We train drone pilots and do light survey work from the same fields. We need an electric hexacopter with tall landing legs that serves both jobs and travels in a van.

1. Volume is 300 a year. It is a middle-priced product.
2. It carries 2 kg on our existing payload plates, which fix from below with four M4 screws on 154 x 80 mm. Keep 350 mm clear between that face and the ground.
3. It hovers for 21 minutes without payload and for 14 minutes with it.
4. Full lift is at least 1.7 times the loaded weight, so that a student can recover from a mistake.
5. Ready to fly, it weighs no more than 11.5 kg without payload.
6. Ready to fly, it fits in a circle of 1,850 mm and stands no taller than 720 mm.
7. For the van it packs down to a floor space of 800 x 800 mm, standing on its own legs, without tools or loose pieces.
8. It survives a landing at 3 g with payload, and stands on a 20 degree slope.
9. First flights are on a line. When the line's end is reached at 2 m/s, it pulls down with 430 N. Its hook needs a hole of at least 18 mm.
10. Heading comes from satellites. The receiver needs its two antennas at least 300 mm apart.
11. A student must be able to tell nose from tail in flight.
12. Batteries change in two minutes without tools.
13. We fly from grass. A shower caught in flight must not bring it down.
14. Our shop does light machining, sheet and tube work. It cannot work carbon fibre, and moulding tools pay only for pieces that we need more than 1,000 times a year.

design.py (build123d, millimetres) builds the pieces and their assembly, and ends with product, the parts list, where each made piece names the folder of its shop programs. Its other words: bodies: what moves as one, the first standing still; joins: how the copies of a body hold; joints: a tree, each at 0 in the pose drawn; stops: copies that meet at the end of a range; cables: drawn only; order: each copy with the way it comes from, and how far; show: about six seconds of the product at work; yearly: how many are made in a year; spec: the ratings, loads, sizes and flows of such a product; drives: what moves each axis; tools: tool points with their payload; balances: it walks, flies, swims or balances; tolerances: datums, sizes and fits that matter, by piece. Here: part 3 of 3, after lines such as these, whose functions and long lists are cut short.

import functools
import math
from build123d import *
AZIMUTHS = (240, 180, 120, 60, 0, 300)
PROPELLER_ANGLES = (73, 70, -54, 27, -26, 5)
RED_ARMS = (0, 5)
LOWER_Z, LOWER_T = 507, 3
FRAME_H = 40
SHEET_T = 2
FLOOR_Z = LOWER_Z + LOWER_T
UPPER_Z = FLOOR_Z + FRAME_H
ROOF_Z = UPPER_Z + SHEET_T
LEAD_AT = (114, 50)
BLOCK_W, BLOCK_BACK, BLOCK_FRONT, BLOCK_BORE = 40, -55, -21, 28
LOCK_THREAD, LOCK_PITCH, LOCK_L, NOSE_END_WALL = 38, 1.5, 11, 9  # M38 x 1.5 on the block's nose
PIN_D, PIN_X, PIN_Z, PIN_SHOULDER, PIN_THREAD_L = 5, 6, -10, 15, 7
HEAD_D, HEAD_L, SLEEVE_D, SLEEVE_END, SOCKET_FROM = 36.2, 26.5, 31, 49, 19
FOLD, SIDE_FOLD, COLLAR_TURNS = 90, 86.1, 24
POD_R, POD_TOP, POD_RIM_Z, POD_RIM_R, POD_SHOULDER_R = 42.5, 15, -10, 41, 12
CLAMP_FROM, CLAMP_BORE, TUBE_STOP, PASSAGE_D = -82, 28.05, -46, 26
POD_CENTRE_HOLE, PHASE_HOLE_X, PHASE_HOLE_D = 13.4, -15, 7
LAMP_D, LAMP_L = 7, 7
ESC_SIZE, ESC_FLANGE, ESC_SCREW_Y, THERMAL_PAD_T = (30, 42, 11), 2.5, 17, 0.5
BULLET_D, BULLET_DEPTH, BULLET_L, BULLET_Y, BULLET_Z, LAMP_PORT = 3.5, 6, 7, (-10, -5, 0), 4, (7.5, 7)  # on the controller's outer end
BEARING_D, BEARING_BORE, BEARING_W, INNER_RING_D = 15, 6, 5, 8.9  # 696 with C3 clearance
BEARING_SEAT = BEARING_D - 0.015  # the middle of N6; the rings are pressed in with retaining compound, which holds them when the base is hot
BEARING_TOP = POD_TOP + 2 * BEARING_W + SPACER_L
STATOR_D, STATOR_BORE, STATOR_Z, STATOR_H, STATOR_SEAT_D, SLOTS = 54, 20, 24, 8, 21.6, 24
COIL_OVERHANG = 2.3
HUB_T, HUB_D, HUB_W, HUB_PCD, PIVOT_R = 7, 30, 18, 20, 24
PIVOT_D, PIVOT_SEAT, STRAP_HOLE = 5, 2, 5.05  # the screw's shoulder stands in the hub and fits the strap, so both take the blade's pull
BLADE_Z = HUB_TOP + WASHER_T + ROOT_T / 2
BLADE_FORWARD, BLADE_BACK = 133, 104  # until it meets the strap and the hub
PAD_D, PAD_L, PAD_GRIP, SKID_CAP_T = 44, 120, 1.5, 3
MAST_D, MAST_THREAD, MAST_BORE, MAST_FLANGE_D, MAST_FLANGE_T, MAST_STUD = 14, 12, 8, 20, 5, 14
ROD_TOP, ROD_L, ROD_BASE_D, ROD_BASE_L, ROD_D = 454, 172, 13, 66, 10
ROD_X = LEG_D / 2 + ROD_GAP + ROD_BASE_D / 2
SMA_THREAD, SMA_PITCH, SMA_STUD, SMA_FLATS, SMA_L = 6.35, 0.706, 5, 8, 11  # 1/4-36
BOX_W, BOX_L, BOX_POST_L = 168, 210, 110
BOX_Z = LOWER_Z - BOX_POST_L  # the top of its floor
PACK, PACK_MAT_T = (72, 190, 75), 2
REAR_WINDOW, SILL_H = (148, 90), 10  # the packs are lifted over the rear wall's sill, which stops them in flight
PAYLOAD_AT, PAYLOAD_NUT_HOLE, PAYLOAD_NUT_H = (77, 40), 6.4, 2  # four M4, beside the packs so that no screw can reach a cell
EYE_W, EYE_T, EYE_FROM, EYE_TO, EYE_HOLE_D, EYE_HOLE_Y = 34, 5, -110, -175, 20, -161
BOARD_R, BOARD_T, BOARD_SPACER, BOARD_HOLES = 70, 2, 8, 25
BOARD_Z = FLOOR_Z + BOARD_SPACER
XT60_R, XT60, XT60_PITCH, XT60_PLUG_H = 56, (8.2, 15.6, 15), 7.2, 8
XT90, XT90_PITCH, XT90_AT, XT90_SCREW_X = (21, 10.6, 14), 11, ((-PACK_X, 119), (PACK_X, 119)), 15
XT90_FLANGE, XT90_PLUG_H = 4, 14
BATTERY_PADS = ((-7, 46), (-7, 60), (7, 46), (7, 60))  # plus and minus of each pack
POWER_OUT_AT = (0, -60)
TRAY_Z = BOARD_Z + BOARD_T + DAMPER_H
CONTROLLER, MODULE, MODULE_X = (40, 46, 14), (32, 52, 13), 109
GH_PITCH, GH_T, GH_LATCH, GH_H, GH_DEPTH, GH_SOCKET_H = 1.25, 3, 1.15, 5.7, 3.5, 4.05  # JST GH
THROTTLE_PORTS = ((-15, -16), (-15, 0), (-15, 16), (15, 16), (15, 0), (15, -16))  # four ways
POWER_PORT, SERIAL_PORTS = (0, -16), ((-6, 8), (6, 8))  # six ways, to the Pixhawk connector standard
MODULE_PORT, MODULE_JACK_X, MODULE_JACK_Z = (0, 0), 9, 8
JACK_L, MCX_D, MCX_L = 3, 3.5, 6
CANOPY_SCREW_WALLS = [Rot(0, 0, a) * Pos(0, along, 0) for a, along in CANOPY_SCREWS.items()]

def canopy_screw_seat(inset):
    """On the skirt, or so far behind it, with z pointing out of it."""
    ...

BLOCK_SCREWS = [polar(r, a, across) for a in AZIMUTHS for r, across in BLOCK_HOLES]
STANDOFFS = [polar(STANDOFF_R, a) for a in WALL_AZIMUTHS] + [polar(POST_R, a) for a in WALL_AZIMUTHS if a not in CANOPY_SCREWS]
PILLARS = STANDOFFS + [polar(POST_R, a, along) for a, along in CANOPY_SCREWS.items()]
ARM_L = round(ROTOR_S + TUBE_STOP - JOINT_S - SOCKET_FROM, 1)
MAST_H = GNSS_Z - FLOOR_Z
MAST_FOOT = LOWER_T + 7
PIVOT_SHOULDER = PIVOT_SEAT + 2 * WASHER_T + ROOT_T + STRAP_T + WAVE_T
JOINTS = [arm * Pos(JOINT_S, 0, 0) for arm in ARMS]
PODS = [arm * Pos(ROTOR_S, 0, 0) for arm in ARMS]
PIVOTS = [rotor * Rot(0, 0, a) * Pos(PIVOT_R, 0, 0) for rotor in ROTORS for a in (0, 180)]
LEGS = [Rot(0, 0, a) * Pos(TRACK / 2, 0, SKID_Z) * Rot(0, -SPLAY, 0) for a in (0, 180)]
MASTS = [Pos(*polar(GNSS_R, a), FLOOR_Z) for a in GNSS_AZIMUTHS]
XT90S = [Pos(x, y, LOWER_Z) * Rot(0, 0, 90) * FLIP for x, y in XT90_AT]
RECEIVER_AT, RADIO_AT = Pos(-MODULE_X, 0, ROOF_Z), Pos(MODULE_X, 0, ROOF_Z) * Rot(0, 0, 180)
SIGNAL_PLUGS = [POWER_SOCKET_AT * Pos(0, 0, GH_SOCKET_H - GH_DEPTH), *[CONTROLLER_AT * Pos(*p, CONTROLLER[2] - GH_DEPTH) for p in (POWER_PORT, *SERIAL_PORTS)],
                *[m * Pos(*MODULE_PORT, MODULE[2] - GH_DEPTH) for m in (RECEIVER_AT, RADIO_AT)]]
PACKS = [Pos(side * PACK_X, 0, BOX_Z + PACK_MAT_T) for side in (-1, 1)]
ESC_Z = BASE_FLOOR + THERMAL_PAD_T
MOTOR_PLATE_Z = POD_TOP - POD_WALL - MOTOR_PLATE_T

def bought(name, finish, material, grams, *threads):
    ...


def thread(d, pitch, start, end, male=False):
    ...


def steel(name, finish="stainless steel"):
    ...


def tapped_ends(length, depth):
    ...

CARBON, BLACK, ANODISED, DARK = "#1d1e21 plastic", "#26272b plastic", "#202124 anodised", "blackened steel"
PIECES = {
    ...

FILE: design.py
    **{name: bought(f"JST GH plug, {ways} ways", "#efe9dc plastic", "PA6", 0.2) for name, ways in (("Signal plug", 6), ("Throttle plug", 4), ("Lamp plug", 2))},
    "Damper": bought("hollow silicone damping ball 13 x 10 for holes of 6, 30 Shore A, 0.5 N/mm", "#3a78c8 rubber", "silicone", 0.7),
    "Lower grommet": bought("rubber grommet for a hole of 10, panel 3", "black rubber", "rubber", 0.4),
    "Upper grommet": bought("rubber grommet for a hole of 10, panel 2", "black rubber", "rubber", 0.4),
    "Standoff": bought("round standoff M3 x 40", "#b01c1c anodised", "aluminium", 2.5, *tapped_ends(FRAME_H, 10)),
    "Box post": bought("round standoff M3 x 110", ANODISED, "aluminium", 5.5, *tapped_ends(BOX_POST_L, 10)),
    "Board spacer": bought("aluminium spacer M3 x 8, tapped through", "aluminium", "aluminium", 0.5, thread(3, 0.5, [0, 0, 0], [0, 0, BOARD_SPACER])),
    "Skid cap": bought("ribbed plug for tube 20 x 1", "#8a8c90 plastic", "LDPE", 2),
    "Pivot screw": bought("precision shoulder screw 5 x 12, M4 x 5, hardened stainless steel", "stainless steel", "stainless steel 420", 3.7,
                          thread(4, 0.7, [0, 0, -PIVOT_SHOULDER], [0, 0, PIVOT_SEAT - PIVOT_SHOULDER - HUB_T], True)),
    "Hinge screw": bought("low-head shoulder screw 5 x 15, M4 x 7, hardened stainless steel", "stainless steel", "stainless steel 420", 3.8,
                          thread(4, 0.7, [0, 0, -PIN_SHOULDER], [0, 0, -PIN_SHOULDER - PIN_THREAD_L], True)),
    "Hinge spring": bought("four nested disc springs DIN 2093 A 10, stainless, free length 2.25, 1300 N at 2.05", "stainless steel", "stainless steel", 0.9),
    "Friction washer": bought("fibre friction washer 5.2 x 11 x 1", "#7a3b2a plastic", "phenolic laminate", 0.1),
    "Pod rivet": {**bought("blind rivet ISO 15977 3.2 x 10, dome head, black", ANODISED, "aluminium", 0.4), "set": True},
    "Payload spacer": bought("aluminium spacer 4.5 x 12 x 2", "aluminium", "aluminium", 0.5),
    "Payload nut": bought("knurled broaching nut M4 for laminate, hole 6.4", "stainless steel", "stainless steel", 1, thread(4, 0.7, [0, 0, -1.5], [0, 0, PAYLOAD_NUT_H])),
    "Preload spring": bought("wave spring 6.1 x 8, free length 1.2, 20 N at 0.6", "stainless steel", "stainless steel", 0.05),
    "Shaft washer": bought("thick washer 3.2 x 8 x 1", "stainless steel", "stainless steel", 0.3),
    "Wave spring": bought("crest-to-crest wave spring 5.3 x 10, free length 2.2, 40 N at 1", "stainless steel", "stainless steel", 0.2),
    "Bearing outer ring": steel("BEARING 696"),
    "Bearing inner ring": steel("BEARING 696"),
    "Collar O-ring": {"bought": "ORING 36x1.5"},
    "Blade washer": {"bought": "NYLON M5"},
    "Tube dowel": steel("ISO2338 3x6"),
    "Post nut": steel("ISO4035 M12x1"),
    "Pinch washer": steel("ISO7089 M3"),
    "Eye washer": steel("ISO7089 M4"),
    **{name: steel("ISO10511 M3") for name in ("Panel nut", "Pinch nut", "Tee nut")},
    **{name: steel("ISO10511 M4") for name in ("Eye nut", "Hinge nut")},
    **{name: steel("ISO10511 M4", DARK) for name in ("Socket nut", "Cross nut")},
    **{name: steel("ISO7380 M3x6") for name in ("Spacer screw", "Board screw")},
    **{name: steel("ISO7380 M3x8") for name in ("Canopy screw", "Plate screw")},
    **{name: steel("ISO4762 M3x8", DARK) for name in ("Base screw", "Controller screw")},
    **{name: steel("ISO7380 M3x12") for name in ("Box screw", "Panel screw")},
    "Block screw": steel("ISO7380 M4x10 with thread lock"),
    "Eye screw": steel("ISO7380 M4x16"),
    "Shaft screw": steel("ISO4762 M3x6"),
    "Motor screw": steel("ISO4762 M3x10", DARK),
    "Hub screw": steel("ISO4762 M3x12", DARK),
    "Tee screw": steel("ISO4762 M3x14"),
    "Pinch screw": steel("ISO4762 M3x16"),
    "Skid bolt": steel("ISO7380 M3x30"),
    "Leg bolt": steel("ISO7380 M3x35", DARK),
    "Socket screw": steel("ISO4762 M4x16"),
    "Cross bolt": steel("ISO4762 M4x40", DARK),
}

SIX = range(6)
UP, DOWN = [0, 0, 1], [0, 0, -1]
MODULES = ["Satellite receiver-1", "Radio-1"]


def point(frame, x=0, y=0, z=0):
    return [round(v, 3) for v in (frame * Pos(x, y, z)).position]


def way(frame, x=0, y=0, z=0):
    return [round(v, 6) for v in ((frame * Pos(x, y, z)).position - frame.position).normalized()]


def copies(name, count, k=0):
    """The k-th set of so many copies."""
    return [f"{name}-{k * count + n}" for n in range(1, count + 1)]


def one(name, k):
    return f"{name}-{k + 1}"


def arm_tube_of(k):
    return one("Red arm tube", RED_ARMS.index(k)) if k in RED_ARMS else one("Arm tube", [n for n in SIX if n not in RED_ARMS].index(k))


def blades_of(k):
    return copies("Blade CW" if k % 2 else "Blade CCW", 2, k // 2)


def arm_bodies(k):
    arm = {"Arm insert": 1, "Hinge screw": 1, "Hinge spring": 1, "Hinge nut": 1, "Tube dowel": 1, "Pod housing": 1, "Pinch screw": 2, "Pinch washer": 4, "Pinch nut": 2,
           "Pod rivet": 1, "Lamp": 1, "Lamp plug": 1, "Pod base": 1, "Base screw": 4, "Thermal pad": 1, "Speed controller": 1, "Controller screw": 2, "Phase plug": 3,
           "Motor base": 1, "Motor plate": 1, "Motor screw": 4, "Stator": 1, "Bearing outer ring": 2, "Bearing spacer": 1}
    rotor = {"Bearing inner ring": 2, "Preload spring": 1, "Motor shaft": 1, "Shaft washer": 1, "Shaft screw": 1, "Motor bell": 1, "Magnet ring": 1, "Hub": 1, "Hub screw": 4,
             "Hub strap": 1, "Blade washer": 4, "Wave spring": 2, "Pivot screw": 2}
    return {f"arm {k + 1}": [arm_tube_of(k), *[c for name, count in arm.items() for c in copies(name, count, k)]],
            f"collar {k + 1}": [one("Arm collar", k), one("Collar wing", k)],
            f"rotor {k + 1}": [c for name, count in rotor.items() for c in copies(name, count, k)],
            **{f"blade {k + 1}{letter}": [blade] for letter, blade in zip("ab", blades_of(k))}}


def arm_joins(k):
    return [[one("Collar wing", k), one("Arm collar", k), "glue"], [one("Arm insert", k), arm_tube_of(k), "glue"], [one("Tube dowel", k), one("Arm insert", k), "glue"],
            *[[c, one("Arm block", k), "glue"] for c in copies("Friction washer", 2, k)],
            [one("Pod housing", k), arm_tube_of(k), "clamp"], [one("Pod rivet", k), arm_tube_of(k), "stake"], [one("Lamp", k), one("Pod housing", k), "glue"],
            [one("Stator", k), one("Motor base", k), "glue"], [one("Magnet ring", k), one("Motor bell", k), "glue"],
            [one("Motor shaft", k), one("Motor bell", k), "press"],
            *[[c, one("Motor base", k), "press"] for c in copies("Bearing outer ring", 2, k)],
            *[[c, one("Speed controller", k), "press"] for c in (*copies("Phase plug", 3, k), one("Lamp plug", k))],
            [one("Arm socket", k), "Distribution board-1", "solder"], [one("Arm plug", k), one("Arm socket", k), "press"],
            [one("Throttle plug", k), "Flight controller-1", "press"]]


def leg_joins(k):
    return [*[[c, one("Skid tube", k), "press"] for c in copies("Skid cap", 2, k) + copies("Skid pad", 2, k)],
            [one("Antenna clip", k), one("Leg tube", k), "glue"], [one("Rod antenna", k), one("Antenna clip", k), "press"],
            [one("Battery plug", k), one("Battery socket", k), "press"]]


def across(k):
    """How far rotor k turns from its parked place to lie across its arm."""
    return 90 - PROPELLER_ANGLES[k]


def fold_of(k):
    return FOLD if AZIMUTHS[k] % 180 else SIDE_FOLD


def spin(k):
    return -1 if k % 2 else 1


def arm_joints(k):
    n = k + 1
    return [{"name": f"collar {n}", "type": "screw", "on": f"arm {n}", "moves": f"collar {n}", "at": point(JOINTS[k]), "axis": way(JOINTS[k], x=1),
             "pitch": LOCK_PITCH, "range": [0, 360 * COLLAR_TURNS], "comes_out": True},
            {"name": f"fold {n}", "type": "hinge", "on": "frame", "moves": f"arm {n}", "at": point(JOINTS[k], PIN_X, 0, PIN_Z), "axis": way(JOINTS[k], y=1),
             "range": [0, fold_of(k)], "after": {f"collar {n}": 360 * COLLAR_TURNS, f"rotor {n}": across(k)}, "holds_by": [one("Friction washer", 2 * k), one("Arm insert", k)]},
            {"name": f"rotor {n}", "type": "hinge", "on": f"arm {n}", "moves": f"rotor {n}", "at": point(PODS[k], z=STATOR_Z), "axis": way(PODS[k], z=1)},
            *[{"name": f"blade {n}{letter}", "type": "hinge", "on": f"rotor {n}", "moves": f"blade {n}{letter}", "at": point(PIVOTS[2 * k + j], z=BLADE_Z),
               "axis": way(PODS[k], z=spin(k)), "range": [-BLADE_BACK, BLADE_FORWARD], "holds_by": [one("Blade washer", 4 * k + 2 * j + 1), blades_of(k)[j]]}
              for j, letter in enumerate("ab")]]


def arm_stops(k):
    n = k + 1
    folded = [one("Arm insert", k), one("Arm block", k)] if AZIMUTHS[k] % 180 else [one("Pod base", k), one("Leg tube", AZIMUTHS[k] // 180)]
    return [{"joint": f"fold {n}", "at": 0, "between": [one("Arm insert", k), one("Arm block", k)]}, {"joint": f"fold {n}", "at": fold_of(k), "between": folded},
            *[{"joint": f"blade {n}{letter}", "at": at, "between": [blade, one(stop, k)]}
              for letter, blade in zip("ab", blades_of(k)) for at, stop in ((BLADE_FORWARD, "Hub strap"), (-BLADE_BACK, "Hub"))]]


def put(names, comes_from=None, travel=20):
    return {"put": [names] if isinstance(names, str) else names, **({"from": comes_from, "travel": travel} if comes_from else {})}

def arm_steps(k):
    """Motor, pod and arm are built aside, in that order. Each bell is balanced with putty, and the pod's leads go down the arm with their plugs on."""
    pod, n = PODS[k], k + 1
    up, down, out, left, right = way(pod, z=1), way(pod, z=-1), way(pod, x=1), way(pod, y=1), way(pod, y=-1)
    lower, upper = zip(copies("Bearing outer ring", 2, k), copies("Bearing inner ring", 2, k))
    frictions, washers = copies("Friction washer", 2, k), copies("Pinch washer", 4, k)
    return [
        {"group": f"bell {n}", "steps": [put(one("Motor bell", k)), put(one("Magnet ring", k), down), put(one("Motor shaft", k), up, 35), put(one("Preload spring", k), down, 25)]},
        {"group": f"motor {n}", "steps": [put(one("Motor base", k)), put(list(upper), down, 25), put(one("Bearing spacer", k), down), put(list(lower), down), put(one("Stator", k), up),
                                          put(f"@bell {n}", up, 30), put(one("Shaft washer", k), down), put(one("Shaft screw", k), down)]},
        {"group": f"controller {n}", "steps": [put(one("Speed controller", k)), put([*copies("Phase plug", 3, k), one("Lamp plug", k)], out)]},
        {"group": f"heat sink {n}", "steps": [put(one("Pod base", k)), put(one("Thermal pad", k), up), put(f"@controller {n}", up), put(copies("Controller screw", 2, k), up)]},
        {"group": f"pod {n}", "steps": [put(one("Pod housing", k)), put(one("Lamp", k), out), put(f"@motor {n}", up), put(one("Motor plate", k), down, 50),
                                        put(copies("Motor screw", 4, k), down, 50), put(f"@heat sink {n}", down, 30), put(copies("Base screw", 4, k), up, 70)]},
        {"group": f"tube {n}", "steps": [put(one("Arm insert", k)), put(arm_tube_of(k), out, 35), put(one("Tube dowel", k), up)]},
        {"group": f"collar {n}", "steps": [put(one("Arm collar", k)), put(one("Collar wing", k), out)]},
        {"group": f"arm {n}", "steps": [put(one("Arm block", k)), put(one("Collar O-ring", k), out, 30), put(frictions[0], left), put(frictions[1], right), put(f"@tube {n}", out),
                                        put(one("Hinge spring", k), left), put(one("Hinge screw", k), left, 35), put(one("Hinge nut", k), right),
                                        put(f"@collar {n}", out, 370), put(f"@pod {n}", out, 45), put(one("Pod rivet", k), right),
                                        put(washers[:2], right), put(copies("Pinch screw", 2, k), right), put(washers[2:], left), put(copies("Pinch nut", 2, k), left)]}]


def propeller_steps(k):
    """A propeller is built aside from two blades that match within 0.02 g, and goes on and off whole."""
    up, washers = way(PODS[k], z=1), copies("Blade washer", 4, k)
    return [{"group": f"propeller {k + 1}", "steps": [put(one("Hub", k)), put(washers[::2], up), put(blades_of(k), up, 30), put(washers[1::2], up), put(one("Hub strap", k), up),
                                                      put(copies("Wave spring", 2, k), up), put(copies("Pivot screw", 2, k), up, 25)]},
            put(f"@propeller {k + 1}", up), put(copies("Hub screw", 4, k), up, 30)]


def leg_steps(k):
    leg = LEGS[k]
    out, inward, fore, aft = way(leg, x=1), way(leg, x=-1), way(leg, y=1), way(leg, y=-1)
    caps, pads, halves = copies("Skid cap", 2, k), copies("Skid pad", 2, k), copies("Tee half", 2, k)
    return [{"group": f"leg {k + 1}", "steps": [
                put(halves[0]), put([one("Skid tube", k), one("Leg tube", k)], out), put(halves[1], out, 30),
                put([*copies("Tee screw", 4, k), one("Leg bolt", k), one("Skid bolt", k)], out, 45), put(copies("Tee nut", 6, k), inward),
                put(caps[0], fore), put(caps[1], aft), put(pads[0], fore, PAD_L + 5), put(pads[1], aft, PAD_L + 5), put(one("Antenna clip", k), way(leg, z=1), 135)]},
            put(f"@leg {k + 1}", way(leg, z=-1), 55), put(one("Cross bolt", k), out, 45), put(one("Cross nut", k), inward, 10),
            {"group": f"rod {k + 1}", "steps": [put(one("Rod antenna", k)), put(one("Antenna plug", k), way(leg, z=1))]},
            put(f"@rod {k + 1}", way(leg, z=-1), 80)]


def mast_steps(k):
    """The antenna is screwed on its post while its lead hangs free; the lead is laid before the frame is closed."""
    return [{"group": f"mast {k + 1}", "steps": [put(one("Antenna post", k)), put(one("Satellite antenna", k), UP)]},
            put(f"@mast {k + 1}", UP), put(one("Post nut", k), DOWN)]


ORDER = [
    *[step for k in SIX for step in arm_steps(k)],
    put("Lower plate-1"), put(copies("Lower grommet", 4), DOWN), put(copies("Leg socket", 2), DOWN), put(copies("Socket screw", 8), UP), put(copies("Socket nut", 8), DOWN, 10),
    put("Tether eye-1", DOWN), put(copies("Eye screw", 4), DOWN), put(copies("Eye washer", 4), UP), put(copies("Eye nut", 4), UP),
    put(copies("Battery socket", 2), DOWN), put(copies("Panel screw", 4), DOWN), put(copies("Panel nut", 4), UP),
    put(copies("Standoff", len(STANDOFFS)) + copies("Canopy post", 4), UP), put(copies("Plate screw", len(PILLARS)), DOWN),
    put(copies("Board spacer", 4), UP), put(copies("Spacer screw", 4), DOWN),
    *[put(f"@arm {k + 1}", UP, 60) for k in SIX], put(copies("Block screw", len(BLOCK_SCREWS)), DOWN),
    {"group": "box", "steps": [put("Box floor-1"), put(copies("Payload nut", 4), UP), put(copies("Payload spacer", 4), DOWN),
                               put(copies("Box post", 4), UP), put(copies("Box screw", 4), DOWN), put("Battery mat-1", UP, 120),
                               put(["Box front-1", "Box rear-1"], UP, 120), put(copies("Box side", 2), UP, 120)]},
    put("@box", DOWN), put(copies("Box screw", 4, 1), UP, 50),
    {"group": "board", "steps": [put("Distribution board-1"), put([*copies("Arm socket", 6), "Power socket-1"], UP), put(copies("Damper", 4), UP), put("Controller tray-1", UP)]},
    put("@board", UP, 50), put(copies("Board screw", 4), UP, 40), *[step for k in range(2) for step in mast_steps(k)],
    put("Flight controller-1", UP, 30), put(copies("Arm plug", 6) + copies("Throttle plug", 6), UP, 30), put(copies("Side wall", 6), UP, 50),
    put("Upper plate-1", UP, 80), put(copies("Block screw", len(BLOCK_SCREWS), 1) + copies("Plate screw", len(PILLARS), 1), UP),
    put(copies("Upper grommet", 2), UP), put(MODULES, UP), put(copies("Signal plug", len(SIGNAL_PLUGS)), UP),
    *[put(copies("Coax plug", 2, k), way(at, y=1), 8) for k, at in enumerate((RECEIVER_AT, RADIO_AT))], put("Canopy gasket-1", UP),
    *[step for k in range(2) for step in leg_steps(k)], {"put": ["Cable tie-1"], "in_place": "tied"},
    put("Canopy-1", UP, 120), *[put(one("Canopy screw", k), way(wall * canopy_screw_seat(0), z=1), 100) for k, wall in enumerate(CANOPY_SCREW_WALLS)],
    *[step for k in SIX for step in propeller_steps(k)],
    *[{"put": [pack], "path": [[0, 0, SILL_H], [0, 240, 0]]} for pack in copies("Battery", 2)],
    {"put": copies("Battery strap", 2), "in_place": "threaded"}, put(copies("Battery plug", 2), DOWN),
]


def cable(d, colour, *stations):
    """Each station: body, frame, a point in that frame, and the way the cable runs there."""
    return {"d": d, "finish": f"{colour} rubber", "through": [[body, point(frame, *at), way(frame, *heading)] for body, frame, at, heading in stations]}


HERE, RISE, FALL, OUTWARD, INWARD = Location(), (0, 0, 1), (0, 0, -1), (1, 0, 0), (-1, 0, 0)
PLUG_TOP = BOARD_Z + BOARD_T + XT60[2] + XT60_PLUG_H
PORT_TOP = TRAY_Z + SHEET_T + CONTROLLER[2] - GH_DEPTH + GH_H
SLACK_WAVE = 7.5
MODULE_TOP = ROOF_Z + MODULE[2] - GH_DEPTH + GH_H
POWER_OUT_TOP = BOARD_Z + BOARD_T + GH_SOCKET_H - GH_DEPTH + GH_H


def arm_cables(k):
    arm, plan, joint, pod = f"arm {k + 1}", Rot(0, 0, AZIMUTHS[k]), JOINTS[k], PODS[k]

    def down_the_arm(y, z, slack):
        """The wires lie in waves in the tube, which give the 20 mm that folding draws out."""
        waves = [(arm, joint, (SOCKET_FROM + ARM_L * (n + 1) / 9, y, z + SLACK_WAVE * (-1) ** n), OUTWARD) for n in range(8)]
        return [("frame", plan, (122, slack, 525 + 2 * z), OUTWARD), ("frame", joint, (BLOCK_BACK, y, z), OUTWARD), ("frame", joint, (-NOSE_END_WALL - 4, y, z), OUTWARD),
                (arm, joint, (SOCKET_FROM + 4, y, z), OUTWARD), *waves, (arm, pod, (TUBE_STOP - 6, y, z), OUTWARD), (arm, pod, (-ESC_SIZE[0] / 2, 2 * y, z / 2 - 6), OUTWARD)]

    power = [cable(3.5, colour, ("frame", plan, (XT60_R, side * XT60_PITCH / 2, PLUG_TOP), RISE), ("frame", plan, (XT60_R + 12, side * XT60_PITCH / 2, PLUG_TOP + 11), OUTWARD),
                   ("frame", plan, (XT60_R + 30, side * 4, PLUG_TOP - 2), (1, 0, -1)), *down_the_arm(side * 2, -1, side * 9)) for side, colour in ((1, "red"), (-1, "black"))]
    signal = cable(2.5, "white", ("frame", HERE, (*THROTTLE_PORTS[k], PORT_TOP), RISE), ("frame", plan, (45, 0, PORT_TOP + 14), OUTWARD),
                   ("frame", plan, (XT60_R + 22, 0, PLUG_TOP + 12), (1, 0, -1)), *down_the_arm(0, 2.4, 0))
    # The phase wires loop over the controller, long enough to be plugged in while the heat sink hangs below the pod
    end, low, high = ESC_SIZE[0] / 2 + BULLET_L, ESC_Z + BULLET_Z, MOTOR_PLATE_Z - 4.5
    phases = [cable(2.5, "black", (arm, pod, (end, plug, low), OUTWARD), (arm, pod, (end + (high - low) / 2, 0.8 * plug, (low + high) / 2), RISE),
                    (arm, pod, (end, 0.6 * plug, high), INWARD), (arm, pod, (PHASE_HOLE_X + 8, 2 * y, high), INWARD), (arm, pod, (PHASE_HOLE_X + x, y, POD_TOP - 2), RISE),
                    (arm, pod, (PHASE_HOLE_X + x - 1.5, y, STATOR_Z - COIL_OVERHANG), RISE)) for plug, (x, y) in zip(BULLET_Y, ((0.8, -1.4), (-1.6, 0), (0.8, 1.4)))]
    lamp = [cable(1.2, colour, (arm, pod, (ESC_SIZE[0] / 2 - GH_DEPTH + GH_H, LAMP_PORT[0] + y * GH_PITCH / 2, ESC_Z + LAMP_PORT[1]), OUTWARD),
                  (arm, pod, (28, LAMP_PORT[0] + y, -3), (1, -0.2, 0.4)), (arm, pod, (POD_R - LAMP_L, y + 1, 0), (1, -0.5, 0))) for y, colour in ((1, "red"), (-1, "black"))]
    return [*power, signal, *phases, *lamp]


def battery_cables(k):
    """Both inlets are wired alike: minus goes to the pin at the bevelled end."""
    leads = []
    for pad, pole, colour in zip(BATTERY_PADS[2 * k:], (1, -1), ("red", "black")):
        x, y, _ = point(XT90S[k], y=pole * XT90_PITCH / 2)
        leads.append(cable(5, colour, ("frame", PACKS[k], (pole * XT90_PITCH / 2, PACK[1] / 2, PACK[2] - 14), (0, 1, 0)), ("frame", HERE, (x, y, LOWER_Z - XT90_FLANGE - XT90_PLUG_H), RISE)))
        leads.append(cable(5, colour, ("frame", HERE, (x, y, LOWER_Z + XT90[2] - XT90_FLANGE), RISE),
                           ("frame", HERE, ((x + pad[0]) / 2, (y + pad[1]) / 2 - 1, 540 + 3 * pole), (pad[0] - x, pad[1] - y, 0)),
                           ("frame", HERE, (*pad, BOARD_Z + BOARD_T), FALL)))
    return leads


def into_module(module, side, start):
    """From the height start, through the upper plate's hole, into a jack."""
    x, y = -side * MODULE_JACK_X, MODULE[1] / 2 + JACK_L + MCX_L
    u, v = MODULE_X - LEAD_AT[0] - 1.45 * side, LEAD_AT[1]
    return [("frame", module, (u, v, start - ROOF_Z), RISE), ("frame", module, (u, v + 1, -SHEET_T), (0, -0.05, 1)), ("frame", module, (x, y, MODULE_JACK_Z), (0, -1, 0))]


def crossing(frame):
    """From the far hole in the lower plate, round the board, to the near side."""
    x, y = LEAD_AT
    return [("frame", frame, (x, y, FLOOR_Z), RISE), ("frame", frame, (x - 14, y + 12, FLOOR_Z + 13), (-1, 0.6, 0)), ("frame", frame, (55, 78, FLOOR_Z + 3), (-1, 0, 0)),
            ("frame", frame, (-55, 78, FLOOR_Z + 3), (-1, 0, 0)), ("frame", frame, (14 - x, y + 12, FLOOR_Z + 6), (-1, -0.6, 0.3))]


def satellite_cable(k):
    side = 1 - 2 * k
    start = [("frame", MASTS[k], (0, 0, MAST_H + MAST_STUD + 2), FALL), ("frame", MASTS[k], (0, 0, -MAST_FOOT), FALL),
             ("frame", HERE, (side * 146, 76, LOWER_Z - 24), (-side, -0.9, 0))]
    return cable(2.5, "black", *start, *(crossing(HERE) + into_module(RECEIVER_AT, -1, UPPER_Z - 10) if side > 0 else into_module(RECEIVER_AT, 1, LOWER_Z)))


def radio_cable(k):
    side, reach = 1 - 2 * k, (170, 153)[k]
    loop = [("frame", LEGS[k], (ROD_X, 0, ROD_TOP + SMA_L), RISE), ("frame", HERE, (side * 140, -12, 479), (0, -1, 1)),
            ("frame", HERE, (side * (reach - 10), -28, 496), (0.7 * side, -1, 0)), ("frame", HERE, (side * reach, -43, 487), (0, -0.8, -1)),
            ("frame", HERE, (side * (reach - 20), -50, 477), (-side, 0, 0))]
    return cable(2.8, "black", *loop, *(into_module(RADIO_AT, 1, LOWER_Z) if side > 0 else crossing(Rot(0, 0, 180)) + into_module(RADIO_AT, -1, UPPER_Z - 10)))


def ribbon(step, *stations):
    """Plus, minus and signal side by side on the frame, a step apart."""
    return [cable(1.1, colour, *[("frame", Pos(k * Vector(step)), at, heading) for at, heading in stations]) for k, colour in ((-1, "red"), (0, "black"), (1, "white"))]


# Rails
#   22.2 V: two fused 6S packs in parallel, each through an XT90 and 10 AWG leads (90 A peak a pack), to the distribution board. Pulling both plugs stops everything.
#   22.2 V: from the board through an XT60 and two 14 AWG wires (10 A in hover) to each 40 A speed controller, and by three phase wires with bullet plugs to its stator.
#     Each controller limits its current to 30 A, also on full packs at 25.2 V, and shuts off on a short circuit.
#   5 V, 1.5 A of 3: from the board's fused converter, with the measured battery voltage, by a pin-to-pin JST GH lead to the flight controller, which feeds receiver and radio.
#   5 V: from each speed controller to its pod's lamp.
# Signals
#   A three-core lead takes throttle to each speed controller, and brings current and speed back. Without throttle, or on the radio's kill switch, the motors stop.
#   Coaxial leads join the two satellite antennas to the receiver, and the two rod antennas to the radio.
# The arms' wires wear a braided sleeve through the hinge; the throttle lead is drawn as one cable, and each GH lead of four or six cores as three
CABLES = [
    *[c for k in SIX for c in arm_cables(k)], *[c for k in range(2) for c in (*battery_cables(k), satellite_cable(k), radio_cable(k))],
    *ribbon((1.2, 0, 0), ((*POWER_OUT_AT, POWER_OUT_TOP), RISE), ((0, -38, PORT_TOP + 14), (0, 1, 0)), ((*POWER_PORT, PORT_TOP), FALL)),
    *[core for side, port in zip((-1, 1), SERIAL_PORTS)
      for core in ribbon((0, 1.2, 0), ((*port, PORT_TOP), RISE), ((side * 30, 9, PORT_TOP + 24), (side, 0, 0.3)),
                         ((side * (MODULE_X - 12), 0, MODULE_TOP + 11), (side, 0, 0)), ((side * MODULE_X, 0, MODULE_TOP), FALL))],
]

# 330 rpm/V gives 0.029 N m an ampere: 0.55 N m at 20 A and 0.85 at 30 A.
# A propeller takes 0.40 N m at 4,100 rpm in hover, 0.47 with the payload, and 0.85 at the controller's limit, where it lifts 39 N.
MOTOR_RATED, MOTOR_PEAK, MOTOR_RPM = 0.55, 0.85, 6000
PAYLOAD_KG, THRUST_N = 2, 39
LANDING_N, TETHER_N = 390, 430  # a touch-down at 3 g with the payload, and the line's end reached at 2 m/s
READY_GRAMS = 11200

product = {
    "name": "Hexacopter trainer",
    "yearly": 300,
    "pieces": PIECES,
    "bodies": {"frame": ["Lower plate-1"], **{name: members for k in SIX for name, members in arm_bodies(k).items()}},
    "joins": [*[j for k in SIX for j in arm_joins(k)], *[j for k in range(2) for j in leg_joins(k)],
              ["Canopy gasket-1", "Upper plate-1", "glue"], ["Battery mat-1", "Box floor-1", "glue"], ["Flight controller-1", "Controller tray-1", "glue"],
              ["Satellite receiver-1", "Upper plate-1", "glue"], ["Radio-1", "Upper plate-1", "glue"],
              ["Cable tie-1", "Leg socket-2", "tie"], ["Power socket-1", "Distribution board-1", "solder"], *[[c, "Box floor-1", "press"] for c in copies("Payload nut", 4)],
              *[[c, "Box floor-1", "glue"] for c in copies("Payload spacer", 4)],
              *[[plug, host, "press"] for plug, host in zip(copies("Signal plug", len(SIGNAL_PLUGS)), ["Power socket-1", *["Flight controller-1"] * 3, *MODULES])],
              *[[plug, host, "press"] for k, host in enumerate(MODULES) for plug in copies("Coax plug", 2, k)],
              *[[one("Battery strap", k), held, "tie"] for k in range(2) for held in ("Box floor-1", one("Battery", k))]],
    "joints": [j for k in SIX for j in arm_joints(k)],
    "stops": [s for k in SIX for s in arm_stops(k)],
    "drives": [{"joint": f"rotor {k + 1}", "by": [one("Stator", k), one("Magnet ring", k)], "rated": MOTOR_RATED, "peak": MOTOR_PEAK, "speed": 6 * MOTOR_RPM, "brake": False} for k in SIX],
    # The payload bolts to the four nuts in the floor
    "tools": [{"on": "Box floor-1", "at": [0, 0, BOX_Z - LOWER_T], "payload_kg": PAYLOAD_KG}],
    "balances": True,
    "tolerances": {"Motor base": {"features": [{"at": [BEARING_SEAT / 2, 0, BEARING_TOP - BEARING_W], "size": "JS6", "ra": 0.8}]}},
    "cables": CABLES,
    "order": ORDER,
    "show": [{"light": True, "seconds": 0.3},
             {"move": {f"rotor {k + 1}": spin(k) * 1800 + across(k) for k in SIX}, "seconds": 3.5, "steady": True},
             {"move": {**{f"collar {k + 1}": 360 * COLLAR_TURNS for k in SIX},
                       **{f"blade {k + 1}{letter}": spin(k) * turn * 85 for k in SIX for letter, turn in zip("ab", (1, -1))}}, "seconds": 1},
             {"move": {f"fold {k + 1}": fold_of(k) for k in SIX}, "seconds": 1.4}],
    "spec": {"grams": READY_GRAMS, "volts": 22.2, "watts": 1300, "run_hours": 0.35,  # in hover
             "loads": [{"on": "Tether eye-1", "newtons": TETHER_N, "way": DOWN, "at": [0, EYE_HOLE_Y - EYE_HOLE_D / 2, LOWER_Z]},
                       {"on": "Lower plate-1", "newtons": LANDING_N, "way": DOWN}, {"on": "Box floor-1", "newtons": 100, "way": DOWN},
                       *[{"on": one("Hub", k), "newtons": THRUST_N, "way": way(PODS[k], z=1)} for k in SIX]]},
}
